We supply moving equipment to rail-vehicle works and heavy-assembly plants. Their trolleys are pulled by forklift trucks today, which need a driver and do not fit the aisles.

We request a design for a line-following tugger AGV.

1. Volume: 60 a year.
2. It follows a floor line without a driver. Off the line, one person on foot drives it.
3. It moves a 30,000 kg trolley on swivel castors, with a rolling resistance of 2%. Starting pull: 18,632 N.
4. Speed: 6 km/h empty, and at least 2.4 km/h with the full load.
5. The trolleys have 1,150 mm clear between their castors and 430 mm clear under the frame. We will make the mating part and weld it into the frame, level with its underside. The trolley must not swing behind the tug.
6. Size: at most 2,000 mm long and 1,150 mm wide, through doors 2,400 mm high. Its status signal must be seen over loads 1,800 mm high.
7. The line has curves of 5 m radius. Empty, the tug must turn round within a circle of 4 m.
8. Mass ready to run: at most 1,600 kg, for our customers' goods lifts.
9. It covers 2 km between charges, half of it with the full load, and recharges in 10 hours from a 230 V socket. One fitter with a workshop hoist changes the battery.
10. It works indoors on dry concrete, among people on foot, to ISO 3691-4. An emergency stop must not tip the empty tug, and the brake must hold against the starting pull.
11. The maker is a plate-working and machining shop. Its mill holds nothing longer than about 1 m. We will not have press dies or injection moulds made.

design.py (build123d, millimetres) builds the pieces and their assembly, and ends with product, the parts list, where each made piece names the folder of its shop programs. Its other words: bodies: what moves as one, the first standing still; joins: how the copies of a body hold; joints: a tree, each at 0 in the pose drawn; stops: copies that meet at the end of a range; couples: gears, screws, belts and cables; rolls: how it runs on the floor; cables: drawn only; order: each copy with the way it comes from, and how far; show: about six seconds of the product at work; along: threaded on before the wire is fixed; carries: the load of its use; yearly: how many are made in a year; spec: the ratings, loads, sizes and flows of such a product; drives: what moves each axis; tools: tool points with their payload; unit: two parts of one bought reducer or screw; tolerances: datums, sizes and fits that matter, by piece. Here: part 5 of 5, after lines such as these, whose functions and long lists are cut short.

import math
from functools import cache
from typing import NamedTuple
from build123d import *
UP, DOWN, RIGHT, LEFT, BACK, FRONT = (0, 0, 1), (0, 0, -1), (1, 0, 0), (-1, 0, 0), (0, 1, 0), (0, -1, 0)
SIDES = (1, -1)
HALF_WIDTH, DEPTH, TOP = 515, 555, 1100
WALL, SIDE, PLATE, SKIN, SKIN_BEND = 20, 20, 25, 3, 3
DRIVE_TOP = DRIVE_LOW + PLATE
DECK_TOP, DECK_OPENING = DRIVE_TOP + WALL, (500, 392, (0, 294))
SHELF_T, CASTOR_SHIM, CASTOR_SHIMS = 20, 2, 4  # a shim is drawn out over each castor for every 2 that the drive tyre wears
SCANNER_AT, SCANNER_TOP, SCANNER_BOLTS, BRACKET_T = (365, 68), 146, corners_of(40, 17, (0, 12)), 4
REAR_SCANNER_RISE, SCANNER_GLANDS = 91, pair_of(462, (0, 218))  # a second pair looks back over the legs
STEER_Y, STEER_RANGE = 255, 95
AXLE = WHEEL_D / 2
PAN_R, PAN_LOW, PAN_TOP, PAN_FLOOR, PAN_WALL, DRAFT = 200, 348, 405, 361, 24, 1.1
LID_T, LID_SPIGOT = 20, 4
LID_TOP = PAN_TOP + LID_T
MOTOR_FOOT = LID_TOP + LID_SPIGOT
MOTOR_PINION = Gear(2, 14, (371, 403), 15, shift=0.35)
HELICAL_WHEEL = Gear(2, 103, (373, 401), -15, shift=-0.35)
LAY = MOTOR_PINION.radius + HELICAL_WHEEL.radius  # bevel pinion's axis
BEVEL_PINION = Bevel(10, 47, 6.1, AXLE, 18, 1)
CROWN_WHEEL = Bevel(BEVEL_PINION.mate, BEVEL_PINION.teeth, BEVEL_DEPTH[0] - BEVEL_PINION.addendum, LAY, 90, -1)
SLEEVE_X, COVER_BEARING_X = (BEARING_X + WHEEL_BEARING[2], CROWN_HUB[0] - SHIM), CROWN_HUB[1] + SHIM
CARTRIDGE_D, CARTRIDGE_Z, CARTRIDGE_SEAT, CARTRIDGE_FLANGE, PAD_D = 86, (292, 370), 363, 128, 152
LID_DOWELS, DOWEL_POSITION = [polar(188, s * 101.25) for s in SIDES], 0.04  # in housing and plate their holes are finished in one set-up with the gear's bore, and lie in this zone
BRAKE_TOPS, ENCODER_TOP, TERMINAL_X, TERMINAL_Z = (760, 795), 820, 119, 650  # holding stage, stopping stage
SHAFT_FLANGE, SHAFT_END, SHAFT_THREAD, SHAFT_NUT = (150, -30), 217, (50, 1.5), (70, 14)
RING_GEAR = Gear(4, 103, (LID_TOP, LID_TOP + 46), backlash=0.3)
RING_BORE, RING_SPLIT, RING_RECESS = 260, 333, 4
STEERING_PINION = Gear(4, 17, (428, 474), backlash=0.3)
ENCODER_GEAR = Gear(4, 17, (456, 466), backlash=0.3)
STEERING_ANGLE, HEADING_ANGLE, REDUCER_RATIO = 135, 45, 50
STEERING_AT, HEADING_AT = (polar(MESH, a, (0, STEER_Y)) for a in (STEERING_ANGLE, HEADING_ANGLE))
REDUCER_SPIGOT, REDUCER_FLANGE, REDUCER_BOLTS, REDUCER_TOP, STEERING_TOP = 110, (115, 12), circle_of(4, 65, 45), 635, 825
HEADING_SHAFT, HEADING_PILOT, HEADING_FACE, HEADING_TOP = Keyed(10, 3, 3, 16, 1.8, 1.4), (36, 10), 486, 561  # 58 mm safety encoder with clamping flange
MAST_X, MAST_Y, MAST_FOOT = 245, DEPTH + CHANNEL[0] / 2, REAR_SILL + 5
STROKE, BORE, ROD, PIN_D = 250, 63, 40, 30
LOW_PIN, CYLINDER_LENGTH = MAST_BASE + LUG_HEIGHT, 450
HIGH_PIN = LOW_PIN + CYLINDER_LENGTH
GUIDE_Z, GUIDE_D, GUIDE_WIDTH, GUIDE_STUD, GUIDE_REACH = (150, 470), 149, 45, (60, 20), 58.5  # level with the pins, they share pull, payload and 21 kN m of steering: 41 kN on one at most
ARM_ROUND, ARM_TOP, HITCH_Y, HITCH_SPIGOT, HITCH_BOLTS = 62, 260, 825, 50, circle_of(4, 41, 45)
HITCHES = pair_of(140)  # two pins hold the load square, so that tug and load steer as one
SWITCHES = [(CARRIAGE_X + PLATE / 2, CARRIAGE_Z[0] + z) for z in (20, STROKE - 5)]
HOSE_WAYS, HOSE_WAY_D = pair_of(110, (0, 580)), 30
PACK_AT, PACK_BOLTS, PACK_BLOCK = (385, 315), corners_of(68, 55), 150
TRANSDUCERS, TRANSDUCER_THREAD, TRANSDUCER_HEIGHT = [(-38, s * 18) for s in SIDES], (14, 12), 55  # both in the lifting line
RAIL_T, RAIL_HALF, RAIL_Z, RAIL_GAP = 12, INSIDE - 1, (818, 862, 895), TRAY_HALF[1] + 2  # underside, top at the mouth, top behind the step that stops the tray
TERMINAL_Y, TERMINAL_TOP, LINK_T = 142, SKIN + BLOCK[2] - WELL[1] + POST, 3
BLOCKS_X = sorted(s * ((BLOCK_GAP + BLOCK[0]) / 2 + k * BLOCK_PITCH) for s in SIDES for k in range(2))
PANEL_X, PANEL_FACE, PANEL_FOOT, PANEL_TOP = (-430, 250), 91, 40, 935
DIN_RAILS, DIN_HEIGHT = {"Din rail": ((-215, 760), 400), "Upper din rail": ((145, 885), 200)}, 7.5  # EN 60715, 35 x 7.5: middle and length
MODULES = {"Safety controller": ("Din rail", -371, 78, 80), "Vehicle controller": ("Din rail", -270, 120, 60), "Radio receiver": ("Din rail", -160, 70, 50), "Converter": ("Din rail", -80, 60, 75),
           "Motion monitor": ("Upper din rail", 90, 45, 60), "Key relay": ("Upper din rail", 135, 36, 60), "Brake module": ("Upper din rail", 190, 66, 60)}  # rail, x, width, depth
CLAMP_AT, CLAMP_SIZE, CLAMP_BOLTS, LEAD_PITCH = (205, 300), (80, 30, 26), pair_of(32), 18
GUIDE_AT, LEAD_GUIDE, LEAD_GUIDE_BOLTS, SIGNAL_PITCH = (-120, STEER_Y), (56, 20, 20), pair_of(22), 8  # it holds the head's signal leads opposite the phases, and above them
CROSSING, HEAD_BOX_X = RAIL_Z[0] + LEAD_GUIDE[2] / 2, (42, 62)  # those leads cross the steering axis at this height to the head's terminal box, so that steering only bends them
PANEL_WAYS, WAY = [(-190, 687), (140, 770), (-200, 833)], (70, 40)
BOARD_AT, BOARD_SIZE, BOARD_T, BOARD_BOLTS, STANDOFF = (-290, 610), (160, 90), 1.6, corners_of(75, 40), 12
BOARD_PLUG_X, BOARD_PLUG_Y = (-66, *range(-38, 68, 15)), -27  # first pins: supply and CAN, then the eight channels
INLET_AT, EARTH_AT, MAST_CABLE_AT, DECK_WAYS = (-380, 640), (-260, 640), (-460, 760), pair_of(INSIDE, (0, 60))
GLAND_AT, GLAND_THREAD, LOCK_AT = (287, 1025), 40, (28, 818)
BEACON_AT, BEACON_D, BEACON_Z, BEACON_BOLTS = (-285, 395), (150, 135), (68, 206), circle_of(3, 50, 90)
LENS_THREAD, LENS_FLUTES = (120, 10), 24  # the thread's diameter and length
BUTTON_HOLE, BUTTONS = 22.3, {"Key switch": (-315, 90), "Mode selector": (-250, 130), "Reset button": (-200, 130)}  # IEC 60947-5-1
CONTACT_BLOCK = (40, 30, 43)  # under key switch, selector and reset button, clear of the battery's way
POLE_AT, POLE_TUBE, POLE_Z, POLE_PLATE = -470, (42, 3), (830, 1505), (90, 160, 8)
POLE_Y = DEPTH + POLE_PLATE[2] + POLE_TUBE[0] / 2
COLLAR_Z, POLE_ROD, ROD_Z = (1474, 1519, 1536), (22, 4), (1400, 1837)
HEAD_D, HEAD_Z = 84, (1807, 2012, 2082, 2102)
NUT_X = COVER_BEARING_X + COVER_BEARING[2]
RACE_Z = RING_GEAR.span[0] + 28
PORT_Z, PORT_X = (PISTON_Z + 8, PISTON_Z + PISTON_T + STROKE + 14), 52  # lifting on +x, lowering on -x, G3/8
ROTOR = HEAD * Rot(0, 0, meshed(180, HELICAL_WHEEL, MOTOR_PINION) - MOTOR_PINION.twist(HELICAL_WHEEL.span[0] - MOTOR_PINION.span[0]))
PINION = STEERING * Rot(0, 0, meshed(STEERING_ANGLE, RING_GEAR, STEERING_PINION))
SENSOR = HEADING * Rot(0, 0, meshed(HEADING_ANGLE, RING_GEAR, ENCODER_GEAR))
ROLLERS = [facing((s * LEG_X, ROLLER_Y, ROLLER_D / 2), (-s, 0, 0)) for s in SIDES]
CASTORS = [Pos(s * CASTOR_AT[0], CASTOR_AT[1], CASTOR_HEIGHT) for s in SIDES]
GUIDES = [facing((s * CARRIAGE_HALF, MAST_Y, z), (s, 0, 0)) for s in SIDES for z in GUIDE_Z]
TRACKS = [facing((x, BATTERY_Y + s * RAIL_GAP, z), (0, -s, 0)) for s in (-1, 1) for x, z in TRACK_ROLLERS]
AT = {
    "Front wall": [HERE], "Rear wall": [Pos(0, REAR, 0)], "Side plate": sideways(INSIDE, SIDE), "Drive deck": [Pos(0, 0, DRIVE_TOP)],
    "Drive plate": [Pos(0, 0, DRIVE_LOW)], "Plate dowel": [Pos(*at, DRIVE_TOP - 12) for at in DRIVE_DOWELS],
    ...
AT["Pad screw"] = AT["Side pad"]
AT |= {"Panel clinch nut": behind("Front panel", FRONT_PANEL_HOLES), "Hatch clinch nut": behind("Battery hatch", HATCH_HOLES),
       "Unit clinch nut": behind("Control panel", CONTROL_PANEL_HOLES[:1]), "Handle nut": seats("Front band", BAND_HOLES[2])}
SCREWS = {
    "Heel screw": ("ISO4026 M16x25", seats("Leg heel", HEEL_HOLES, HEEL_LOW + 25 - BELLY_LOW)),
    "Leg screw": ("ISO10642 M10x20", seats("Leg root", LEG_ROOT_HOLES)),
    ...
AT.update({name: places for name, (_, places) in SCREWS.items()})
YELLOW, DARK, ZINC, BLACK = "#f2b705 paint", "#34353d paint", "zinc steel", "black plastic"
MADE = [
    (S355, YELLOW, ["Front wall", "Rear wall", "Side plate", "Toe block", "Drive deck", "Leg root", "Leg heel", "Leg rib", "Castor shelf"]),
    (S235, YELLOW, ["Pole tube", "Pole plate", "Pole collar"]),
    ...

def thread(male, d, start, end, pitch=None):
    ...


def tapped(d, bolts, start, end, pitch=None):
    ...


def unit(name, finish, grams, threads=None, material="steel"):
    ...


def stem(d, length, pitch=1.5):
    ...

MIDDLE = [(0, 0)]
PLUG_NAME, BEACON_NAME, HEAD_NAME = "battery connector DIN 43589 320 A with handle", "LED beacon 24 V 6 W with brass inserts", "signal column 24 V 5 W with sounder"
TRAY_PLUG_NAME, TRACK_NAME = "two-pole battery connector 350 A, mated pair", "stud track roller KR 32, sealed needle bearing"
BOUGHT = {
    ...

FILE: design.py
    "Track nut": unit("thin nut ISO 8675 M12 x 1.5", ZINC, 9, tapped(12, MIDDLE, 0, 6, 1.5)), "Index plunger": unit("spring index plunger M16 x 1.5, pin 8, with knob", BLACK, 80, stem(16, RAIL_T)),
    "Lift switch": unit("inductive switch M18 24 V, range 8 mm", "nickel", 60, [thread(True, 18, (0, 0, 30), (0, 0, -WALL - 3), 1)], "brass"),
    "Switch nut": unit("thin nut M18 x 1", "nickel", 7, tapped(18, MIDDLE, 0, 4, 1), "brass"),
    "Power pack": unit("hydraulic power pack 48 V 2.2 kW, 5.6 l/min, relief 180 bar, with starter, reversing and load-holding valves and accumulator", "#2b2d31 paint", 20500,
                       tapped(TRANSDUCER_THREAD[0], TRANSDUCERS, PACK_BLOCK, PACK_BLOCK - TRANSDUCER_THREAD[1] - 3, 1.5)),
    "Pressure transducer": unit("pressure transducer 250 bar 24 V, 4 to 20 mA, M14 x 1.5 with sealing ring", "stainless steel", 70, stem(*TRANSDUCER_THREAD)),
    "Battery block": unit("AGM battery 12 V 120 Ah", "#8c9096 plastic", 33000, tapped(8, [(0, s * TERMINAL_Y) for s in SIDES], TERMINAL_TOP - SKIN, TERMINAL_TOP - SKIN - 12), "ABS"),
    "Cable lug": unit("cable lug 50 mm2 M8 with insulating sleeve", "tin", 35, material="copper"), "Earth lug": unit("earth ring lug 2.5 mm2 M6 with toothed washer", "tin", 3, material="copper"),
    "Tray socket": unit(TRAY_PLUG_NAME, "#2a5c9a plastic", 280, material="PC"), "Tray plug": unit(TRAY_PLUG_NAME, "#2a5c9a plastic", 280, material="PC"),
    "Tray stud": {"bought": "STUD M6x45"}, "Fuse stud": {"bought": "STUD M6x15"}, "Hatch pin": {"bought": "STUD M6x15"},
    "Tray nut": {"bought": "ISO7040 M6"}, "Handle nut": {"bought": "ISO7040 M6"},
    **{f"{name} clinch nut": {"bought": f"CLINCH M{d}"} for name, d in (("Panel", 6), ("Hatch", 4), ("Unit", 5))},
    **{name: unit(f"oval split snap-in grommet 70 x 40 for sheet of {t}", BLACK, 6, material="PA6") for name, t in (("Grommet", BRACKET_T), ("Panel grommet", SKIN))},
    "Hose bush": unit("push-in hose bush 30 x 20", "black rubber", 12, material="rubber NBR"),
    "Lead clamp": unit("clamp block for three leads of 11", BLACK, 50, material="PP"), "Lead guide": unit("clamp block for three leads of 6", BLACK, 18, material="PP"),
    "Vent louvre": unit("vent louvre 120 x 56", BLACK, 18, material="PA6"),
    **{name: unit("cable gland M16 x 1.5", BLACK, 6, stem(16, 12), "PA6") for name in ("Pole gland", "Scanner gland")},
    "Filter fan": unit("filter fan 150 x 150, 24 V 8 W, 100 m3/h", BLACK, 550, material="ABS"),
    "Branch fuses": unit("fuse box 58 V with 63, 63, 30 and 15 A fuses and negative bar", BLACK, 260, material="PBT-GF30"),
    "Traction controller": unit("AC motor controller 48 V 450 A", BLACK, 3900, material="aluminium"), "Steering controller": unit("AC steering controller 48 V 80 A", BLACK, 1300, material="aluminium"),
    **{name: unit(f"mounting rail EN 60715 35 x 7.5 x {length}", ZINC, round(0.35 * length)) for name, (_, length) in DIN_RAILS.items()},
    "Motion monitor": unit("safe speed and heading monitor 24 V 3 W, rail mounted", "yellow plastic", 250, material="PC"),
    "Key relay": unit("key relay 48 V 15 A with low-voltage cut-off and precharge resistor, rail mounted", "#8c9096 plastic", 200, material="PC"),
    "Brake module": unit("two-channel safe brake module 24 V 4 A with buffered off-delay, rail mounted", "yellow plastic", 450, material="PC"),
    "Safety controller": unit("two-channel safety controller 24 V 5 W with two safe analogue inputs, rail mounted", "yellow plastic", 420, material="PC"),
    "Vehicle controller": unit("vehicle controller 24 V 8 W, rail mounted", "#8c9096 plastic", 450, material="PC"),
    "Radio receiver": unit("radio receiver 24 V 2 W, rail mounted, in a set with hand transmitter with levers and hold-to-run key", BLACK, 250, material="PC"), "Converter": unit("DC converter 48 V to 24 V 15 A, rail mounted", "#8c9096 plastic", 600, material="PC"),
    "Contactor": unit("main contactor 48 V 250 A with mirror contact, coil 24 V", BLACK, 1300, material="PBT-GF30"), "Fuse holder": unit("covered fuse holder with 200 A 80 V strip fuse", BLACK, 220, material="PBT-GF30"),
    "Horn": unit("horn 24 V 20 W", "#2b2d31 paint", 250), "Standoff": {"bought": f"STANDOFF M3x{STANDOFF}"},
    "Charger": unit("battery charger 85 to 265 V, 48 V 20 A, with mains fuse and drive-inhibit contact", "aluminium", 4500, material="aluminium"), "Charger inlet": unit("mains inlet 230 V 16 A, two poles and earth, M20 with cap", "#2a5c9a plastic", 60, stem(20, 26), "PA6"),
    "Pull handle": unit("pull handle 208 x 100", "#2a2a2e plastic", 260, material="PA6-GF30"),
    "Battery socket": unit(PLUG_NAME, "#23262d plastic", 380, material="PA6-GF30"), "Battery plug": unit(PLUG_NAME, "#23262d plastic", 480, material="PA6-GF30"),
    "Lead gland": unit("cable gland M40 for two leads", BLACK, 45, stem(GLAND_THREAD, 14), "PA6"), "Gland nut": unit("gland nut M40 x 1.5", BLACK, 9, tapped(GLAND_THREAD, MIDDLE, 0, 7, 1.5), "PA6"),
    "Service socket": unit("capped service socket M22", "nickel", 45, stem(22, 30), "brass"), "Panel nut": unit("panel nut M22 x 1.5", BLACK, 4, tapped(22, MIDDLE, 0, 6, 1.5), "PA6"),
    "Flush pull": unit("snap-in flush pull 58 x 74", "#16171a plastic", 20, material="PA6"), "Display": unit("status display 24 V 2 W", BLACK, 60, material="PC"),
    "Stop button": unit("emergency stop button 22 mm, two contacts", "#c8281a plastic", 90, stem(22, 42), "PA6"), "Key switch": unit("key switch 22 mm", "nickel", 80, stem(22, 30), "brass"),
    "Mode selector": unit("selector switch 22 mm", BLACK, 50, stem(22, 30), "PA6"), "Reset button": unit("push button 22 mm", "yellow plastic", 40, stem(22, 30), "PA6"),
    "Contact block": unit("contact block 40 x 30 x 43, two contacts, with ring nut M22 x 1.5", "#8c9096 plastic", 30, tapped(22, MIDDLE, 0, 29, 1.5), "PA6"),
    "Marker lamp": unit("amber LED marker lamp 24 V 1 W", "#e0a010 plastic", 30, stem(22, 22), "PC"),
    "Beacon base": unit(BEACON_NAME, "#16201a plastic", 450, tapped(5, BEACON_BOLTS, 0, 12) + tapped(LENS_THREAD[0], MIDDLE, BEACON_Z[0], BEACON_Z[0] - LENS_THREAD[1], 2), "ABS"),
    "Beacon lens": unit(BEACON_NAME, "#58f06a plastic", 300, [thread(True, LENS_THREAD[0], (0, 0, BEACON_Z[0]), (0, 0, BEACON_Z[0] + 1 - LENS_THREAD[1]), 2)], "PC"),
    "Aerial": unit("whip aerial 433 MHz with foot", "#16201a plastic", 70, material="PA6"),
    "Head base": unit(HEAD_NAME, "#3c3d40 plastic", 450, [thread(False, 6, (0, POLE_ROD[0] / 2, HEAD_Z[0] + 15), (0, POLE_ROD[0] / 2 + 10, HEAD_Z[0] + 15))], "PC"),
    "Head lens": unit(HEAD_NAME, "#c9ccd0 plastic", 120, material="PC"), "Head cap": unit(HEAD_NAME, "#3c3d40 plastic", 40, material="PC"),
}
pieces = {name: {"folder": name.lower().replace(" ", "_"), "material": material, "finish": finish} for material, finish, names in MADE for name in names}
pieces |= BOUGHT | {name: {"bought": size} for name, (size, _) in SCREWS.items()}
pieces["Wheel shaft"]["threads"] = [thread(True, SHAFT_THREAD[0], (0, 0, SHAFT_END), (0, 0, NUT_X + 2.5), SHAFT_THREAD[1])]
pieces["Rear wall"]["threads"] = [thread(False, 18, (x, WALL, z), (x, 0, z), 1) for x, z in SWITCHES]


def copies(*names):
    """A name with a number is that copy; one without is all copies of the piece."""
    return [copy for name in names for copy in ([name] if name not in AT else [f"{name}-{k + 1}" for k in range(len(AT[name]))])]


def joined(kind, first, second):
    """Joins the copies of two pieces, in their order, shared out evenly."""
    a, b = copies(first), copies(second)
    count = max(len(a), len(b))
    return [[a[k * len(a) // count], b[k * len(b) // count], kind] for k in range(count)]


def put(names, way, travel):
    return {"put": copies(*([names] if isinstance(names, str) else names)), "from": list(way), "travel": travel}


def steer(names, *path):
    return {"put": copies(*([names] if isinstance(names, str) else names)), "path": [list(b - a) for a, b in zip([Vector(), *map(Vector, path)], map(Vector, path))]}


def fit(names, travel=45):
    """Steps that bring copies in along their own z, one step for each direction."""
    ways = {}
    for copy in copies(*([names] if isinstance(names, str) else names)):
        name, number = copy.rsplit("-", 1)
        ways.setdefault(tuple(round(v, 4) + 0 for v in Plane(AT[name][int(number) - 1]).z_dir), []).append(copy)
    return [put(group, way, travel) for way, group in ways.items()]


def some(name, first, last):
    return [f"{name}-{k}" for k in range(first, last + 1)]


def group(name, first, *steps):
    return {"group": name, "steps": [{"put": copies(*([first] if isinstance(first, str) else first))}, *steps]}


def hinge(name, on, moves, at, axis, **more):
    return {"name": name, "type": "hinge", "on": on, "moves": moves, "at": list(at), "axis": list(axis), **more}


def cable(d, colour, *corners):
    """A cable along straight runs with round bends; a corner is (x, y, z), or (x, y, z, body)."""
    spots, points = [Vector(*c[:3]) for c in corners], []
    for k, (corner, here) in enumerate(zip(corners, spots)):
        body = corner[3] if len(corner) > 3 else "chassis"
        if k in (0, len(spots) - 1):
            points.append([body, list(here), list((spots[1] - here if k == 0 else here - spots[-2]).normalized())])
            continue
        come, go = here - spots[k - 1], spots[k + 1] - here
        room = min(come.length * (0.98 if k == 1 else 0.49), go.length * (0.98 if k == len(spots) - 2 else 0.49))
        reach = min(max(4 * d * math.tan(math.radians(come.get_angle(go)) / 2), d), room)
        points += [[body, list(here - come.normalized() * reach), list(come.normalized())], [body, list(here + go.normalized() * reach), list(go.normalized())]]
    return {"d": d, "finish": f"{colour} rubber", "through": points}


def board_plug(number, slack):
    """The two corners by which a lead leaves a plug of the output board."""
    x, y, z = BOARD_AT[0] + BOARD_PLUG_X[number] + 2.5, PANEL_FACE + BRACKET_T - STANDOFF - BOARD_T - 10, BOARD_AT[1] + BOARD_PLUG_Y
    return (x, y, z), (x, y - slack, z)


NAMES = ("right", "left")
BEVEL_RATIO = CROWN_WHEEL.teeth / BEVEL_PINION.teeth
TRACTION_RATIO = BEVEL_RATIO * HELICAL_WHEEL.teeth / MOTOR_PINION.teeth
STEERING_RATIO = REDUCER_RATIO * RING_GEAR.teeth / STEERING_PINION.teeth
bodies = {
    "chassis": ["Front wall-1"],
    "drive head": copies("Gear housing", "Turntable plate", "Dowel", "Gear cover", "Cover seal", "Breather plug", "Drain plug", "Shaft seal", "Wheel bearing cup", "Cover bearing cup",
                         "Pinion cartridge", "Pinion bearing cup", "Traction motor", "Traction stator", "Traction brake", "Traction encoder", "Toothed ring", "Stop block",
                         "Bearing carrier", "Carrier seal", "Carrier screw", "Level plug", "Pinion shim", "Stop screw", "Cover screw", "Cartridge screw", "Turntable screw", "Ring screw", "Motor screw"),
    "drive wheel": copies("Wheel shaft", "Shaft sleeve", "Mesh shim", "Crown wheel", "Play shim", "Shaft nut", "Wheel bearing cone", "Cover bearing cone", "Wheel centre", "Drive tyre", "Wheel bolt"),
    "layshaft": copies("Bevel pinion", "Helical wheel", "Pinion nut", "Pinion spacer", "Pinion bearing cone"),
    "traction rotor": copies("Traction rotor", "Motor pinion", "Motor key", "Pinion screw"),
    "steering pinion": copies("Reducer output", "Steering pinion", "Steering key", "End washer-5", "End screw-5"),
    "steering rotor": copies("Steering rotor"),
    "heading gear": copies("Heading shaft", "Heading key", "Encoder gear", "Hub screw"),
    "carriage": copies("Carriage plate", "Carriage cheek", "Carriage bridge", "Shear key", "Cylinder lug-3", "Cylinder lug-4", "Cylinder pin-2", "End washer-4", "End screw-4", "Cylinder rod",
                       "Guide pivot", "Pad shim", "Side pad", "Pad screw", "Coupling plate", "Coupling arm", "Coupling gusset", "Coupling pin", "Coupling bolt", "Hitch screw"),
    **{f"guide roller {k + 1}": [copy] for k, copy in enumerate(copies("Guide roller"))},
    **{f"track roller {k + 1}": [copy] for k, copy in enumerate(copies("Track roller"))},
    **{f"{side} roller": [f"Leg roller-{k + 1}", *some("Roller bearing outer", 2 * k + 1, 2 * k + 2)] for k, side in enumerate(NAMES)},
    **{f"{side} castor": [f"Castor fork-{k + 1}"] for k, side in enumerate(NAMES)},
    **{f"{side} castor wheel": [f"Castor wheel-{k + 1}"] for k, side in enumerate(NAMES)},
}

joins = [  # welds are MAG fillets: 8 on the chassis, 4 in the battery tray
    *[j for pair in (("Rear wall", "Side plate"), ("Front wall", "Side plate"), ("Drive deck", "Side plate"), ("Drive deck", "Rear wall"), ("Drive deck", "Front wall"),
                     ("Front wall", "Toe block"), ("Rear wall", "Leg root"), ("Rear wall", "Mast foot"), ("Rear wall", "Mast channel"), ("Mast foot", "Mast channel"),
                     ("Front wall", "Lifting eye"), ("Rear wall", "Rear eye"),
                     ("Mast foot", "Cylinder lug-1"), ("Mast foot", "Cylinder lug-2"), ("Carriage bridge", "Cylinder lug-3"), ("Carriage bridge", "Cylinder lug-4"),
                     ("Rear wall", "Leg rib"), ("Drive deck", "Leg rib"), ("Leg root", "Leg heel"), ("Rear wall", "Leg heel"), ("Leg extension", "Leg belly"),
                     ("Leg extension", "Leg nose"), ("Wheel arch", "Cheek"), ("Side plate", "Castor shelf"), ("Carriage cheek", "Guide pivot"),
                     ("Carriage plate", "Carriage cheek"), ("Carriage bridge", "Carriage cheek"), ("Carriage plate", "Carriage bridge"), ("Carriage plate", "Shear key"),
                     ("Coupling plate", "Coupling arm"), ("Coupling plate", "Coupling gusset"), ("Coupling arm", "Coupling gusset"),
                     ("Battery tray", "Tray end"), ("Battery tray", "Tray face"), ("Battery tray", "Tray post"), ("Tray face", "Tray handle-1"), ("Tray end", "Tray handle-2"), ("Front band", "Band end"),
                     ("Pole plate", "Pole tube"), ("Pole tube", "Pole collar")) for j in joined("weld", *pair)],
    *[j for pair in (("Leg roller", "Roller bearing outer"), ("Bearing carrier", "Wheel bearing cup"), ("Bearing carrier", "Shaft seal"), ("Gear housing", "Dowel"),
                     ("Gear cover", "Cover bearing cup"), ("Pinion cartridge", "Pinion bearing cup"), ("Wheel shaft", "Wheel bearing cone"),
                     ("Bevel pinion", "Pinion bearing cone-1"), ("Inner ring", "Ring dowel"), ("Drive plate", "Plate dowel"), ("Rear wall", "Mast dowel"), ("Rear wall", "Hose bush"),
                     ("Control panel", "Standoff"), ("Control panel", "Unit clinch nut"), ("Front panel", "Panel clinch nut"), ("Battery hatch", "Hatch clinch nut"),
                     ("Battery hatch", "Hatch pin"), ("Battery tray", "Tray stud"), ("Battery tray", "Fuse stud")) for j in joined("press", *pair)],
    *[[f"{rail}-1", f"{name}-1", "snap"] for name, (rail, *_) in MODULES.items()], *joined("snap", "Battery hatch", "Flush pull"),
    *joined("snap", "Control panel", "Grommet"), *joined("snap", "Front panel", "Panel grommet"),
    *joined("glue", "Side plate", "Badge plate"), *joined("glue", "Console", "Display"),  # both are stuck on with foam tape
]

joints = [
    hinge("steering", "chassis", "drive head", (0, STEER_Y, RACE_Z), UP, range=[-STEER_RANGE, STEER_RANGE]),
    hinge("traction", "drive head", "drive wheel", (SLEEVE_X[0], STEER_Y, AXLE), RIGHT),
    hinge("bevel pinion", "drive head", "layshaft", (LAY, STEER_Y, sum(CARTRIDGE_Z) / 2), UP),
    hinge("traction motor", "drive head", "traction rotor", (0, STEER_Y, MOTOR_FOOT), UP),
    hinge("steering pinion", "chassis", "steering pinion", (*STEERING_AT, DRIVE_TOP), UP),
    hinge("steering motor", "chassis", "steering rotor", (*STEERING_AT, REDUCER_TOP), UP),
    hinge("heading encoder", "chassis", "heading gear", (*HEADING_AT, DRIVE_TOP), UP),
    {"name": "lift", "type": "slide", "on": "chassis", "moves": "carriage", "at": [0, MAST_Y, HIGH_PIN], "axis": list(UP), "range": [0, STROKE]},
    *[hinge(f"guide roller {k + 1}", "carriage", f"guide roller {k + 1}", (at * Pos(0, 0, GUIDE_REACH - GUIDE_WIDTH / 2)).position, RIGHT) for k, at in enumerate(GUIDES)],
    *[hinge(f"track roller {k + 1}", "chassis", f"track roller {k + 1}", (at * Pos(0, 0, 8)).position, BACK) for k, at in enumerate(TRACKS)],
    *[hinge(f"{side} roller", "chassis", f"{side} roller", at.position, RIGHT) for side, at in zip(NAMES, ROLLERS)],
    *[hinge(f"{side} swivel", "chassis", f"{side} castor", at.position - Vector(0, 0, 18), UP) for side, at in zip(NAMES, CASTORS)],
    *[hinge(f"{side} castor wheel", f"{side} castor", f"{side} castor wheel", at.position, RIGHT) for side, at in zip(NAMES, AT["Castor wheel"])],
]

HOISTED = {copy: [0, 0, 100] for copy in bodies["carriage"] + copies("Guide roller") if not copy.startswith(("Coupling", "Hitch"))}
GUIDE_STEPS = [put("Lead arm", DOWN, 20), *fit("Arm screw", 20), *fit("Lead guide"), *fit("Guide screw")]
order = [
    # chassis weldment
    {"put": ["Rear wall-1"]}, put("Drive deck", FRONT, 100), put("Side plate-1", RIGHT, 100), put("Side plate-2", LEFT, 100), put("Front wall", FRONT, 100), put("Toe block", FRONT, 50),
    put("Leg rib", DOWN, 490), put("Castor shelf", DOWN, 220), put("Leg root", BACK, 100), put("Leg heel", DOWN, 40),
    put("Mast foot", BACK, 100), put(some("Cylinder lug", 1, 2), BACK, 120), *fit("Mast dowel"), put("Mast channel", BACK, 200), put(["Lifting eye", "Rear eye"], UP, 200),
    # drive plate
    group("drive plate", "Drive plate", *fit("Plate dowel")), put("@drive plate", DOWN, 520), *fit("Drive plate screw", 520),
    # legs
    *[step for k, side in enumerate(NAMES) for step in (
        group(f"{side} roller", f"Leg roller-{k + 1}",
              *[put([f"Roller bearing outer-{2 * k + n}", f"Roller bearing inner-{2 * k + n}"], (SIDES[k] * s, 0, 0), 30) for n, s in ((1, 1), (2, -1))]),
        group(f"{side} leg", f"Leg extension-{k + 1}", *fit(f"Leg nose-{k + 1}"), put(f"Leg belly-{k + 1}", DOWN, 70),
              put(f"@{side} roller", DOWN, 100), put(some("Roller spacer", 2 * k + 1, 2 * k + 2), DOWN, 60),
              put(f"Roller axle-{k + 1}", (SIDES[k], 0, 0), 170), *fit(f"End washer-{k + 1}"), *fit(f"End screw-{k + 1}")),
        put(f"@{side} leg", BACK, 400))],
    *fit(["Leg screw", "Heel screw"]),
    # wheel housing, castors and floor sensors
    *[group(f"scanner {k}", [f"Scanner body-{k}", f"Scanner hood-{k}"], put(f"Scanner bracket-{k}", UP, 30), *fit(some("Sensor screw", 4 * k - 3, 4 * k), 100)) for k in range(1, 5)],
    put("@scanner 1", DOWN, 260), put("@scanner 2", DOWN, 260), put("@scanner 3", BACK, 60), put("@scanner 4", BACK, 60), *fit(some("Bracket screw", 5, 8), 120),
    group("line reader", "Line reader", put("Reader bracket", UP, 30), *fit(some("Sensor screw", 17, 18), 80)), put("@line reader", DOWN, 200),
    steer(some("Bracket screw", 1, 4), (0, 120, 0), (0, 120, -260)), steer(some("Bracket screw", 9, 10), (0, -70, 0), (0, -70, -200)),
    put("Side light", DOWN, 60), *fit("Light screw"), put(["Pinion guard", "Encoder guard"], DOWN, 480), *fit("Guard screw", 480),
    *fit("Lift switch"), *fit("Switch nut", 60), *fit(["Hose bush", "Vent louvre", "Pole gland", "Earth lug"]), *fit([*some("Vent screw", 1, 4), "Earth screw"]),
    steer("Scanner gland", (0, -30, 0), (0, -30, -260)),
    *[put(some("Castor shim", 2 * k + 1, 2 * k + 2), DOWN, 200) for k in range(CASTOR_SHIMS)],
    *[put([f"Castor {part}-{k}" for part in ("plate", "fork", "wheel")], DOWN, 200) for k in (1, 2)], *fit("Castor screw", 200),
    group("wheel housing", "Wheel arch", put("Cheek", BACK, 100)),
    put("@wheel housing", DOWN, 520), *fit("Cheek screw", 80), *fit("Buffer", 80),
    put("Right foot guard", DOWN, 220), put("Left foot guard", DOWN, 220), *fit("Guard bolt"), put("Guard shoe", DOWN, 60), *fit("Shoe bolt"),
    # traction controller
    group("controller", "Controller plate", *fit("Traction controller"), *fit(some("Controller screw", 1, 4))),
    put("@controller", UP, 550), *fit("Plate screw", 25),
    # drive unit; each cup is pressed into its seat on the bench; in cartridge and carrier the cone goes in with its cup, not on its shaft
    group("cartridge", "Pinion cartridge", put(["Pinion bearing cup-1", "Pinion bearing cone-1"], DOWN, 40), put("Bevel pinion", DOWN, 130), put("Pinion spacer", UP, 100),
          put(["Pinion bearing cup-2", "Pinion bearing cone-2"], UP, 80)),
    group("carrier", "Bearing carrier", put("Carrier seal", LEFT, 110), put("Shaft seal", RIGHT, 130), put(["Wheel bearing cup", "Wheel bearing cone"], RIGHT, 120)),
    group("cover", "Gear cover", put("Cover bearing cup", LEFT, 40), put("Cover seal", LEFT, 40), *fit("Drain plug")),
    group("slewing ring", ["Inner ring", "Toothed ring"], *fit("Ring dowel")),
    group("plug-in pinion", "Motor pinion", put("Motor key", tuple(Plane(ROTOR).x_dir), 20)),
    group("motor", ["Traction motor", "Traction stator", "Traction rotor", "Traction brake", "Traction encoder"], put("@plug-in pinion", DOWN, 50), *fit("Pinion screw", 90)),
    group("turntable", "Turntable plate", put("Stop block", UP, 30), *fit(["Stop screw", "Breather plug"], 50), put("@motor", UP, 150), *fit("Motor screw")),
    group("drive unit", "Gear housing", *fit("Level plug"), put("@carrier", RIGHT, 220), *fit("Carrier screw", 130), put("Wheel shaft", LEFT, 260), put("Shaft sleeve", RIGHT, 210),
          put("Pinion shim", UP, 60), put("@cartridge", UP, 180), *fit("Cartridge screw", 70), put("Helical wheel", UP, 60), *fit("Pinion nut"),
          put("Mesh shim", RIGHT, 130), put("Crown wheel", RIGHT, 130), put("Play shim", RIGHT, 60), put("Cover bearing cone", RIGHT, 60), *fit("Shaft nut"),
          put("@cover", RIGHT, 80), *fit("Cover screw"),
          # only the rotor turns as its helical pinion goes into mesh
          {"put": ["@turntable"], "path": [[0, 0, 36], [0, 0, 100]], "lead": 360 / MOTOR_PINION.twist(1), "at": [0, STEER_Y, LID_TOP]}, *fit("Dowel"), *fit("Turntable screw"),
          put("@slewing ring", UP, 420), *fit("Ring screw", 70), put(["Wheel centre", "Drive tyre"], LEFT, 150), *fit("Wheel bolt")),
    # the dowel clocks the ring before its pilot enters; both pinions go into mesh afterwards, from above
    put("@drive unit", DOWN, 850), *fit("Deck screw", 60), *fit("Grease nipple"),
    # steering drive
    group("steering drive", ["Steering reducer", "Reducer output", "Steering motor", "Steering rotor"], put("Steering key", tuple(Plane(PINION).x_dir), 20), put("Steering pinion", DOWN, 60),
          *fit("End washer-5"), *fit("End screw-5")),
    put("@steering drive", UP, 700),
    group("heading encoder", "Encoder cup", put(["Heading encoder", "Heading shaft"], UP, 70), *fit("Encoder screw"), put("Heading key", tuple(Plane(SENSOR).x_dir), 20),
          put("Encoder gear", DOWN, 40), *fit("Hub screw")),
    put("@heading encoder", UP, 700), put("Lead clamp", UP, 650), *fit(["Flange screw", "Cup screw", "Clamp screw"]),
    steer("Steering controller", (0, -10, 0), (0, -10, 470)), *fit(some("Controller screw", 5, 8), 25),
    # lift
    group("carriage", "Carriage plate", put("Carriage bridge", FRONT, 100), put(some("Cylinder lug", 3, 4), FRONT, 140), put("Carriage cheek", FRONT, 150), put("Shear key", BACK, 50),
          *fit("Guide pivot"), put(["Cylinder barrel", "Cylinder rod"], FRONT, 140), put("Cylinder pin-2", RIGHT, 280), *fit("End washer-4", 200), *fit("End screw-4", 210),
          *fit("Guide roller", 60), *fit("Pad shim"), *fit("Side pad", 60), *fit("Pad screw", 70)),
    # the lower pin goes in under the rollers, while the hoist holds the carriage up and the rod is drawn out
    put("@carriage", UP, 1100), *[{**step, "aside": HOISTED} for step in (put("Cylinder pin-1", RIGHT, 290), *fit("End washer-3", 220), *fit("End screw-3", 230))],
    group("coupling", "Coupling plate", put("Coupling arm", BACK, 50), put("Coupling gusset", DOWN, 90), put("Coupling pin", UP, 50), *fit("Hitch screw", 60)),
    put("@coupling", BACK, 60), *fit("Coupling bolt", 70), put("Mast guard", BACK, 100), *fit("Mast guard screw"),
    # power pack, charger and controls
    group("power pack", "Power pack", *fit("Pressure transducer", 130)), put("@power pack", UP, 650), put("Charger", UP, 650),
    *fit("Charger inlet"), *fit("Filter fan", 80), *fit(some("Vent screw", 5, 12)),
    group("control panel", "Control panel", put("Standoff", BACK, 30), *fit(["Unit clinch nut", "Grommet"]), *fit(list(DIN_RAILS)), *fit("Rail screw")),
    steer("@control panel", (0, 0, 25), (0, -150, 25)), *fit(some("Foot screw", 1, 8), 650), steer(some("Foot screw", 9, 11), (0, 0, 40), (0, -150, 40)),
    *fit(["Contactor", "Branch fuses", "Horn", "Output board", *MODULES], 120), *fit(["Unit screw", "Board screw"]),
    # battery
    put("Rail end", UP, 500), *fit("Frame screw"),
    *[step for k, (side, more) in enumerate((("front", GUIDE_STEPS), ("rear", []))) for step in (
        group(f"{side} rail", f"Battery rail-{k + 1}", *[s for n in range(6 * k + 1, 6 * k + 7) for s in fit([f"Track stud-{n}", f"Track roller-{n}"])], *fit(some("Track nut", 6 * k + 1, 6 * k + 6)), *more),
        put(f"@{side} rail", UP, 320))],
    *fit("Track screw"),
    group("battery", "Battery tray", put(["Tray stud", "Fuse stud"], BACK, 55), put("Tray face", RIGHT, 30), put("Tray end", LEFT, 30), put("Tray handle-1", RIGHT, 30), put("Tray handle-2", LEFT, 30),
          put("Tray post", UP, 140), put("Battery block", UP, 250), put(["Battery link", "Cable lug"], UP, 50), *fit("Terminal bolt"), put("Battery lid", UP, 30), put("Battery strap", UP, 140), *fit("Strap screw"),
          *fit("Fuse holder"), *fit(["Tray socket", "Tray plug"], 55), *fit("Tray nut")),  # the plug is on the machine's leads, and is pushed home once the tray is in
    put("@battery", RIGHT, 980), *fit("Tray screw"), *fit("Index plunger"), *fit("Battery keeper"), *fit("Keeper screw"),
    # covers and fittings
    group("front panel", "Front panel", *fit("Panel clinch nut", 20), *fit(["Lead gland", "Service socket", "Panel grommet"]), *fit(["Gland nut", "Panel nut-4"]),
          *fit(["Battery socket", "Battery plug"]), *fit("Socket screw", 70)),
    put("@front panel", FRONT, 80), *fit("Panel screw"),
    group("band", "Front band", put("Band end", BACK, 90), *fit("Pull handle"), *fit("Handle screw"), *fit("Handle nut")),
    put("@band", FRONT, 120), *fit("Band screw", 16),
    group("console", "Console", *fit(["Display", "Stop button"], 60), *fit("Panel nut-3")),
    group("top cover", "Top cover", put("@console", UP, 40), *fit("Console screw"), *fit([*BUTTONS, "Marker lamp-2"]), *fit(["Contact block", "Panel nut-2"]),
          *fit(["Beacon base", "Beacon lens"]), *fit("Beacon screw")),
    put("@top cover", UP, 320),
    group("hatch", "Battery hatch", *fit("Hatch clinch nut", 20), put("Hatch pin", UP, 20), *fit(["Flush pull", "Aerial", "Marker lamp-1"]), *fit(["Aerial screw", "Panel nut-1"])),
    put("@hatch", UP, 320), *fit("Roof screw"), *fit("Badge plate"),
    group("pole", "Pole tube", put("Pole plate", FRONT, 30), put("Pole collar", UP, 50), put("Pole rod", UP, 160), put(["Head base", "Head lens", "Head cap"], UP, 50), *fit("Rod screw", 60)),
    put("@pole", BACK, 60), *fit("Pole screw"),
]

# Electrics but for the battery leads. Leads and hoses are drawn without their ties, sleeves and end fittings
# 48 V rail, insulated from the frame: four 12 V 120 Ah blocks, 200 A fuse on the tray, 350 A tray connector, 320 A disconnect, two contactors in series;
#   50 mm2, 125 A at rated power and 420 A for seconds.
#   Traction motor: traction controller (450 A), three 35 mm2 phases; its safety encoder and winding sensor go to the motion monitor, and on to the controller's signal socket.
#   Behind the contactors, 63 A fuse: steering controller (80 A peak), 2 x 10 mm2, to its motor 4 x 6 mm2; that motor's encoder and a plain output of the heading encoder by its signal socket.
#   Behind the contactors, 63 A fuse: the power pack's starter and pump motor (60 A), 2 x 10 mm2.
#   Ahead of them, 30 A fuse: charger (20 A); the earth of its mains inlet goes to the charger and to a screw of its own in the rear wall.
#   Ahead of them, 15 A fuse: key relay, which the key switch holds and which drops out at 42 V; it feeds the converter, and precharges the controllers.
# 24 V rail: converter, 15 A, with both fans; one cable with the CAN pair links all controllers and the output board.
#   Safety controller, two channels: stop button, reset, four scanners, the charger's inhibit contact, the motion monitor, and both pressure transducers, each by a lead of its own.
#     It holds each contactor by a lead of its own and reads its mirror contact back, so that either one stops drives and lift; and it holds both stages of the brake module.
#     If the transducers differ by 10 bar, or a lead breaks, it stops travel, with the brake stages set by the last load on which both agreed.
#   Motion monitor: traction encoder and both channels of the heading encoder, which it checks against each other and against the steering motor's turns; it picks the fields.
#     No scanner sees the flanks. Driverless, it therefore holds the steering within 20 degrees and the flanks' side speed under 0.3 m/s: they then cross only floor that a scanner has cleared.
#     Beyond 20 degrees it frees the drive only while the radio's hold-to-run key is down, at 0.3 m/s.
#   Brake module, a lead to each coil: the 16 N m stage falls at once, and stops the empty tug at 0.23 g before gear friction, which leaves it on its wheels.
#     The 80 N m stage falls with it unless the safety controller finds the pins unloaded; then it falls at standstill or, from its buffer, after 1.5 s. Both hold 19.3 kN.
#   Vehicle controller: line reader, lift switches, pump starter, selector, display, service socket; radio receiver: aerial.
#     It reads the lift's pressure from the safety controller, and keeps 4800 kg on the pins as long as a trolley is coupled, since the brake may need that grip at any time.
#     Meanwhile it holds the tug to 2.7 km/h, for which the leg rollers are rated. The lower pressure for an unladen trolley is still to be set.
#   Output board, 1 A a channel: beacon, signal column, its sounder, left marker, right marker, side lights, horn, reversing valve.
H = "drive head"
PHASES = [(25 + 40 * k, CLAMP_AT[0] + LEAD_PITCH * (k - 1), STEER_Y + 20 * (k - 1), 13 * k) for k in range(3)]  # stud, clamp, terminal, rise
CLAMP_Z, (HOSE_X, HOSE_Z), (REAR_GLAND_X, REAR_GLAND_Z) = DRIVE_TOP + CLAMP_SIZE[2] / 2, HOSE_WAYS[0], SCANNER_GLANDS[0]


def head_lead(k, terminal):
    """From a module along the panel, under the front rail and through the guide to the head's terminal box."""
    x, y, low, high = PANEL_WAYS[2][0] - SIGNAL_PITCH * k, STEER_Y + SIGNAL_PITCH * k, 816 + 7 * k, CROSSING + 7 * k
    return cable(6, "grey", (terminal, 47, 842), (terminal, 47, low), (terminal - 25, 82, low), (20, 82, low), (-30, 67, high), (x, 67, high), (x, 106, high), (x, 140, 808), (x, 174, 808),
                 (x, 208, CROSSING), (x, y, CROSSING), (GUIDE_AT[0] + LEAD_GUIDE[1] / 2, y, CROSSING), (HEAD_BOX_X[0], y, CROSSING, H))


cables = [
    # battery through the fuse to the tray connector, on to the disconnect, the contactors and the traction controller
    cable(13, "red", (BLOCKS_X[-1], 143, 1053), (BLOCKS_X[-1], 101, 1053), (59, 112, 1053), (59, 124, 941)),
    cable(13, "red", (127, 124, 935), (160, 124, 935), (190, 145, 920), (216, 145, 920)),
    cable(13, "black", (BLOCKS_X[0] + 48, 191, 1053), (-195, 191, 1053), (-145, 148, 1048), (-90, 148, 988), (135, 148, 988), (175, 145, 952), (216, 145, 952)),
    cable(13, "black", (400, 145, 918), (462, 145, 918), (462, 95, 965), (280.3, 100, 1025), (280.3, -62, 1025), (310, -62, 940), (350, -22, 880), (350, -22, 820)),
    cable(13, "black", (400, 145, 952), (445, 145, 952), (440, 70, 1005), (293.7, 66, 1025), (293.7, -62, 1025), (335, -62, 945), (395, -22, 880), (395, -22, 820)),
    cable(13, "red", (355, -28, 640), (355, -28, 585), (355, 50, 585), (290, 22, 676), (213, 22, 676)),
    cable(13, "red", (167, 22, 676), (103, 22, 676)),
    cable(13, "red", (63, 22, 682), (63, 22, 725), (268, 22, 725), (268, 130, 725), (262, 250, 805), (262, 438, 822), (-55, 438, 822), (-55, 459, 779)),
    cable(13, "black", (385, -28, 640), (385, -28, 585), (385, 68, 585), (310, 70, 798), (79, 70, 798)),
    cable(13, "black", (79, 70, 780), (121, 68, 779), (121, 128, 779), (284, 135, 750), (284, 245, 822), (284, 459, 822), (-15, 459, 822), (-15, 459, 779)),
    # feeds of the fuse box, and its branches: steering, pump, charger, key relay; from that the converter and the precharge
    cable(8, "red", (207, 22, 682), (207, 22, 705), (190, 50, 742), (79, 62, 742)),
    cable(8, "red", (57, 22, 676), (25, 22, 676), (25, 22, 750), (25, 56, 750)),
    cable(12, "black", (79, 70, 762), (126, 66, 762), (126, 146, 757), (245, 152, 738), (245, 330, 775), (200, 410, 755), (200, 467, 755)),
    cable(12, "black", (48, 56, 785), (48, 12, 785), (300, 12, 785), (385, 30, 730), (385, 60, 630), (385, 110, 630)),
    cable(8, "black", (28, 70, 735), (28, 70, 700), (-178, 58, 687), (-178, 130, 687), (-385, 125, 580), (-385, 174, 580)),
    cable(6, "black", (60, 66, 805), (60, 66, 828), (66, 20, 828), (126, 22, 812), (126, 47, 842)),
    cable(6, "black", (126, 47, 928), (126, 47, 950), (95, 70, 956), (-60, 66, 950), (-60, 32, 900), (-60, 32, 803)),
    cable(4, "red", (136, 47, 842), (136, 47, 802), (100, 38, 712), (46, 22, 708), (46, 22, 690), (58, 22, 680)),
    # the phases are clamped to the drive plate; their loop to the motor, 460 long or more and in one sleeve, reaches both locks, but not up to the signal leads; it is drawn standing still
    *[cable(11, "orange", (stud, 452, 772), (stud, 400, 772), (x, 362, 690 + rise), (x, 362, CLAMP_Z), (x, 190, CLAMP_Z), (x, 190, 775 + rise),
            (110, y, 775 + rise, H), (110, y, TERMINAL_Z + 35, H)) for stud, x, y, rise in PHASES],
    # encoder to the motion monitor and on to the traction controller; both brake coils to the brake module
    head_lead(-1, 102), head_lead(0, 175), head_lead(1, 195),
    cable(6, "grey", (76, 47, 842), (76, 47, 812), (141, 52, 760), (141, 108, 760), (120, 108, 724), (-130, 106, 720), (-170, 200, 712), (-140, 345, 690), (15, 420, 678), (15, 452, 661)),
    # steering; the heading encoder has a lead to the steering controller and one to the motion monitor
    cable(10, "orange", (250, 467, 755), (250, 410, 755), (130, 400, 836), (-80, 400, 836), (-170, 315, 836), (-170, 315, 760), (-170, 363, 760)),
    cable(6, "grey", (220, 467, 679), (220, 432, 679), (110, 416, 838), (-50, 416, 838), (-100, 425, 812), (-135, 425, 812)),
    cable(6, "grey", (240, 467, 679), (240, 420, 679), (164, 431, 640), (164, 431, HEADING_TOP)),
    cable(6, "yellow", (178, 417, HEADING_TOP), (178, 417, 625), (248, 400, 665), (248, 165, 690), (215, 108, 745), (158, 108, 775), (158, 30, 775), (89, 28, 798), (89, 47, 842)),
    # lift: both transducers, starter, valve, lifting hose and lowering hose
    *[cable(5, "yellow", (PACK_AT[0] + u, PACK_AT[1] + v, DECK_TOP + PACK_BLOCK + TRANSDUCER_HEIGHT), (PACK_AT[0] + u, PACK_AT[1] + v, 760 + 8 * k), (322, 280, 760 + 8 * k), (318 - 9 * k, 120, 765 + 8 * k),
            (284 - 7 * k, 83, 835), (278 - 7 * k, 83, 947 - 7 * k), (-402 + 7 * k, 83, 947 - 7 * k), (-402 + 7 * k, 27, 900), (-402 + 7 * k, 27, 803)) for k, (u, v) in enumerate(TRANSDUCERS)],
    cable(6, "grey", (385, 185, 700), (385, 185, 745), (310, 120, 755), (275, 75, 835), (270, 75, 945), (-262, 75, 945), (-262, 47, 880), (-262, 47, 803)),
    cable(6, "grey", (458, 315, 652), (458, 315, 685), (458, 100, 685), (410, 56, 574), (-180, 26, 574), *board_plug(8, 38)[::-1]),
    cable(13, "black", (315, 315, 575), (262, 315, 575), (262, 470, HOSE_Z), (HOSE_X, 470, HOSE_Z), (HOSE_X, MAST_Y, HOSE_Z),
          (HOSE_X, MAST_Y, LOW_PIN + PORT_Z[0]), (PORT_X, MAST_Y, LOW_PIN + PORT_Z[0])),
    cable(13, "black", (315, 315, 620), (262, 315, 620), (262, 470, 600), (30, 470, 600), (-HOSE_X, 470, HOSE_Z), (-HOSE_X, MAST_Y, HOSE_Z),
          (-HOSE_X, MAST_Y, LOW_PIN + PORT_Z[1]), (-PORT_X, MAST_Y, LOW_PIN + PORT_Z[1])),
    # mains, earth and the charger's inhibit contact
    cable(9, "black", (-383, 529, 640), (-383, 470, 640), (-383, 470, 580), (-383, 406, 580)),
    cable(4, "green", (-374, 529, 640), (-374, 508, 640), (-330, 508, 640), (-305, 532.5, 640), (-286, 532.5, 640)),
    cable(4, "yellow", (-340, 27, 717), (-340, 27, 698), (-212, 76, 694), (-212, 112, 694), (-420, 108, 595), (-420, 174, 580)),
    # 24 V and CAN, fans, safety bus, contactors and horn
    *[cable(6, "violet", (a, 91 - da + 16, 803), (a, 91 - da + 16, 830), (b, 91 - db + 16, 830), (b, 91 - db + 16, 803))
      for (a, da), (b, db) in (((-95, 75), (-145, 50)), ((-175, 50), (-230, 60)), ((-315, 60), (-342, 80)))],
    cable(6, "violet", (-315, 47, 717), (-315, 47, 700), (-327, 42, 652), *board_plug(0, 25)[::-1]),
    cable(6, "violet", (-225, 47, 717), (-225, 47, 684), (-200, 75, 684), (-200, 150, 684), (-150, 356, 661), (5, 432, 661), (5, 452, 661)),
    cable(6, "violet", (45, 452, 661), (45, 425, 661), (130, 440, 655), (210, 440, 679), (210, 467, 679)),
    cable(5, "grey", (-100, 32, 717), (-100, 32, 698), (-188, 50, 698), (-188, 150, 698), (-315, 400, 730), (-315, 493, 730)),
    cable(5, "grey", (-300, 493, 700), (-300, 465, 700), (-250, 505, 552), (312, 512, 552), (322, 462, 700), (370, 462, 720), (370, 493, 720)),
    cable(6, "yellow", (-355, 27, 803), (-355, 27, 925), (80, 30, 962), (80, 47, 928)),
    cable(6, "yellow", (-363, 27, 803), (-363, 18, 940), (80, 18, 968), (205, 30, 968), (205, 47, 928)),
    cable(6, "yellow", (102, 47, 928), (102, 47, 950), (122, 28, 958), (155, 28, 958), (175, 47, 950), (175, 47, 928)),
    cable(5, "yellow", (-348, 27, 717), (-348, 27, 690), (-300, 10, 668), (-20, 20, 668), (15, 50, 640), (48, 50, 640)),
    cable(5, "yellow", (-356, 27, 717), (-356, 27, 682), (-300, 10, 660), (-30, 10, 660), (20, 12, 615), (135, 12, 615), (135, 55, 615), (158, 55, 615)),
    cable(5, "grey", *board_plug(7, 30), (-190, 42, 605), (-160, 74, 610), (-128, 74, 610)),
    # scanners, floor sensors and side lights
    cable(7, "yellow", (-380, 27, 717), (-380, 27, 660), (-462, 50, 620), (-462, 50, 200), (-462, 68, 127), (-418.5, 68, 127)),
    cable(7, "yellow", (-364, 27, 717), (-364, 27, 562), (288, 31, 562), (450, 50, 579), (450, 50, 200), (455, 68, 127), (418.5, 68, 127)),
    *[cable(7, "yellow", *start, (s * 478, 64, 440), (s * REAR_GLAND_X, 330, 300), (s * REAR_GLAND_X, 460, REAR_GLAND_Z), (s * REAR_GLAND_X, 603, REAR_GLAND_Z), (s * 418.5, 603, REAR_GLAND_Z))
      for s, start in ((1, [(-372, 27, 717), (-372, 27, 560), (-330, 12, 549), (430, 12, 549), (440, 30, 585), (478, 56, 585)]), (-1, [(-389, 27, 717), (-389, 27, 675), (-478, 56, 640)]))],
    cable(6, "black", (-300, 47, 717), (-300, 47, 668), (-430, 58, 678), (-450, 72, 572), (-450, 72, 330), (-340, 288, 219), (-244, 288, 219), (-252, 516, 205), (-200, 516, 70), (-90, 516, 70)),
    *[cable(5, "grey", (x, 491, z), (x, 470, z), (240, 455, z), (252 - 8 * k, 350, 260), (246, 288, 216 + k * 7), (330, 288, 216 + k * 7), (462 + k * 6, 60 + k * 8, 400), (462 + k * 6, 60 + k * 8, 563 + k * 8),
            (300, 18 + 20 * k, 560), (-195 - 8 * k, 18 + 20 * k, 560), (-195 - 8 * k, 30, 650), (-240 - 10 * k, 47, 680), (-240 - 10 * k, 47, 717)) for k, (x, z) in enumerate(SWITCHES)],
    cable(5, "grey", *board_plug(6, 44), (-420, 42, 575), (-457, 71, 570), (-457, 71, 240), (-476, 415, 240), (-476, 415, 42), (-496.5, 415, 42)),
    cable(5, "grey", *board_plug(6, 24), (-250, 47, 543), (420, 38, 540), (452, 64, 555), (452, 64, 240), (476, 415, 240), (476, 415, 42), (496.5, 415, 42)),
    # top deck, front panel and pole; they keep out of the battery's way, but for the two that unplug from the hatch
    cable(6, "yellow", (-385, 27, 803), (-385, 27, 900), (-212, 84, 975), (68, 84, 1010), (68, 84, 1090), (64, 175, 1090)),
    cable(5, "grey", (-280, 47, 803), (-280, 47, 900), (-200, 60, 990), (58, 92, 1030), (58, 104, 1070), (58, 104, 1122)),
    *[cable(5, "grey", *start, (x - 10, 45, TOP - 32), (x - 10, y - CONTACT_BLOCK[1] / 2, TOP - 32)) for start, (x, y) in zip(
        ([(142, 47, 928), (142, 47, 993), (-325, 34, 993)], [(-295, 47, 803), (-295, 47, 900), (-260, 45, 980)], [(-372, 27, 803), (-372, 18, 955), (-210, 26, 965)]), BUTTONS.values())],
    cable(5, "grey", (-246, 47, 803), (-246, 47, 860), (28, 48, 860), (28, 55, 818), (28, 27, 818)),
    cable(4, "black", (-160, 57, 803), (-160, 57, 940), (-120, 62, 975), (400, 45, 975), (430, 55, 1038), (442, 70, 1069)),
    cable(5, "grey", *board_plug(1, 18), (-400, 62, 635), (-445, 70, 720), (-445, 120, 920), (-412, 395, 1040), (-392, 395, 1078), (-285, 395, 1081), (-285, 395, TOP)),
    cable(4, "grey", *board_plug(4, 22), (-290, 58, 625), (-405, 72, 660), (-455, 72, 720), (-455, 120, 920), (-415, 510, 1007), (-432, 510, 1049)),
    cable(4, "grey", *board_plug(5, 16), (-275, 64, 632), (-400, 80, 675), (-435, 78, 720), (-425, 83, 955), (420, 83, 955), (490, 75, 900), (490, 300, 990), (415, 510, 1007), (432, 510, 1049)),
    *[cable(4, "grey", *board_plug(2 + k, 26 + 6 * k), (-415, 44 - 6 * k, 605), (-466, 70, 690 - 12 * k), (MAST_CABLE_AT[0] + dx, 300, MAST_CABLE_AT[1]), (MAST_CABLE_AT[0] + dx, POLE_Y, MAST_CABLE_AT[1]),
            (POLE_AT + dx, POLE_Y, POLE_Z[0]), (POLE_AT + dx, POLE_Y, ROD_Z[1])) for k, dx in enumerate((2.1, -2.1))],
]

product = {
    "name": "Line-following tugger AGV",
    "yearly": 60,
    "pieces": pieces,
    "bodies": bodies,
    "joins": joins,
    "joints": joints,
    "stops": [{"joint": "lift", "at": at, "between": ["Cylinder rod-1", "Cylinder barrel-1"]} for at in (0, STROKE)],
    "couples": [
        {"follows": "bevel pinion", "drive": "traction", "ratio": -BEVEL_RATIO, "between": ["Bevel pinion-1", "Crown wheel-1"]},
        {"follows": "traction motor", "drive": "bevel pinion", "ratio": -HELICAL_WHEEL.teeth / MOTOR_PINION.teeth, "between": ["Motor pinion-1", "Helical wheel-1"]},
        {"follows": "steering pinion", "drive": "steering", "ratio": -RING_GEAR.teeth / STEERING_PINION.teeth, "between": ["Steering pinion-1", "Toothed ring-1"]},
        {"follows": "steering motor", "drive": "steering pinion", "ratio": REDUCER_RATIO, "between": ["Steering rotor-1", "Reducer output-1"], "unit": True},
        {"follows": "heading encoder", "drive": "steering", "ratio": -RING_GEAR.teeth / ENCODER_GEAR.teeth, "between": ["Encoder gear-1", "Toothed ring-1"]}],
    "drives": [  # motor torque x ratio x efficiency; traction has its torque to 1450 rpm and 5 kW from there to 3400, of which a new tyre needs 3210; the lift is 160 and 180 bar on the piston
        {"joint": "traction", "by": ["Traction stator-1", "Traction rotor-1"], "rated": round(33 * TRACTION_RATIO * 0.93), "peak": round(110 * TRACTION_RATIO * 0.93), "speed": 590, "brake": True},
        {"joint": "steering", "by": ["Steering motor-1", "Steering rotor-1"], "rated": round(3.2 * STEERING_RATIO * 0.88), "peak": round(5 * STEERING_RATIO * 0.88), "speed": 59},
        {"joint": "lift", "by": ["Cylinder barrel-1", "Cylinder rod-1"], "rated": round(16 * math.pi * BORE ** 2 / 4), "peak": round(18 * math.pi * BORE ** 2 / 4), "speed": 30,
         "brake": True}],  # not a brake but the load-holding valves
    "tools": [{"on": "Coupling arm-1", "at": [0, HITCH_Y, ARM_TOP], "payload_kg": 4800}],
    "rolls": {"along": list(FRONT), "driven_by": "traction",
              "wheels": [["traction", "Drive tyre-1"], *[[f"{side} {joint}", f"{piece}-{k + 1}"] for joint, piece in (("roller", "Leg roller"), ("castor wheel", "Castor wheel")) for k, side in enumerate(NAMES)]]},
    "tolerances": {  # the datums are the joint face, and the bore or pilot on the helical gear's axis
        "Gear housing": {"datums": [[PAN_WALL / 2 - PAN_R, 0, PAN_TOP], [LAY + CARTRIDGE_D / 2, 0, sum(CARTRIDGE_Z) / 2]],
                         "features": [{"at": [*at, PAN_TOP - 6], "size": "H7", "position": DOWEL_POSITION} for at in LID_DOWELS]},
        "Turntable plate": {"datums": [[PAN_WALL / 2 - PAN_R, 0, 0], [0, RING_SPLIT / 2, LID_T + LID_SPIGOT / 2]],
                            "features": [{"at": [*at, LID_T / 2], "size": "H7", "position": DOWEL_POSITION} for at in LID_DOWELS]}},
    "cables": cables,
    "order": order,
    "show": [
        {"move": {"traction": -200}, "seconds": 1.2}, {"move": {"lift": 150}, "seconds": 1.2}, {"move": {"traction": 200}, "seconds": 1.8},
        {"move": {"steering": 60}, "seconds": 0.8}, {"move": {"steering": -60}, "seconds": 1.2}, {"move": {"steering": 0, "lift": 0}, "seconds": 1}],
    "carries": [{"on": copies("Coupling pin"), "newtons": 47000}],
    "spec": {"grams": 1434000, "volts": 48, "watts": 5000, "size": [1793, None, None],
             "loads": [{"on": "Coupling pin-1", "newtons": 18632, "way": list(BACK), "at": [HITCHES[0][0], HITCH_Y, ARM_TOP + 60]}, {"joint": "traction", "newton_metres": 3250},
                       # steered to full lock at full pull: 21 kN m across the pins
                       {"on": "Coupling pin-2", "newtons": 75000, "way": list(FRONT), "at": [HITCHES[1][0], HITCH_Y, ARM_TOP + 60]}]},
}
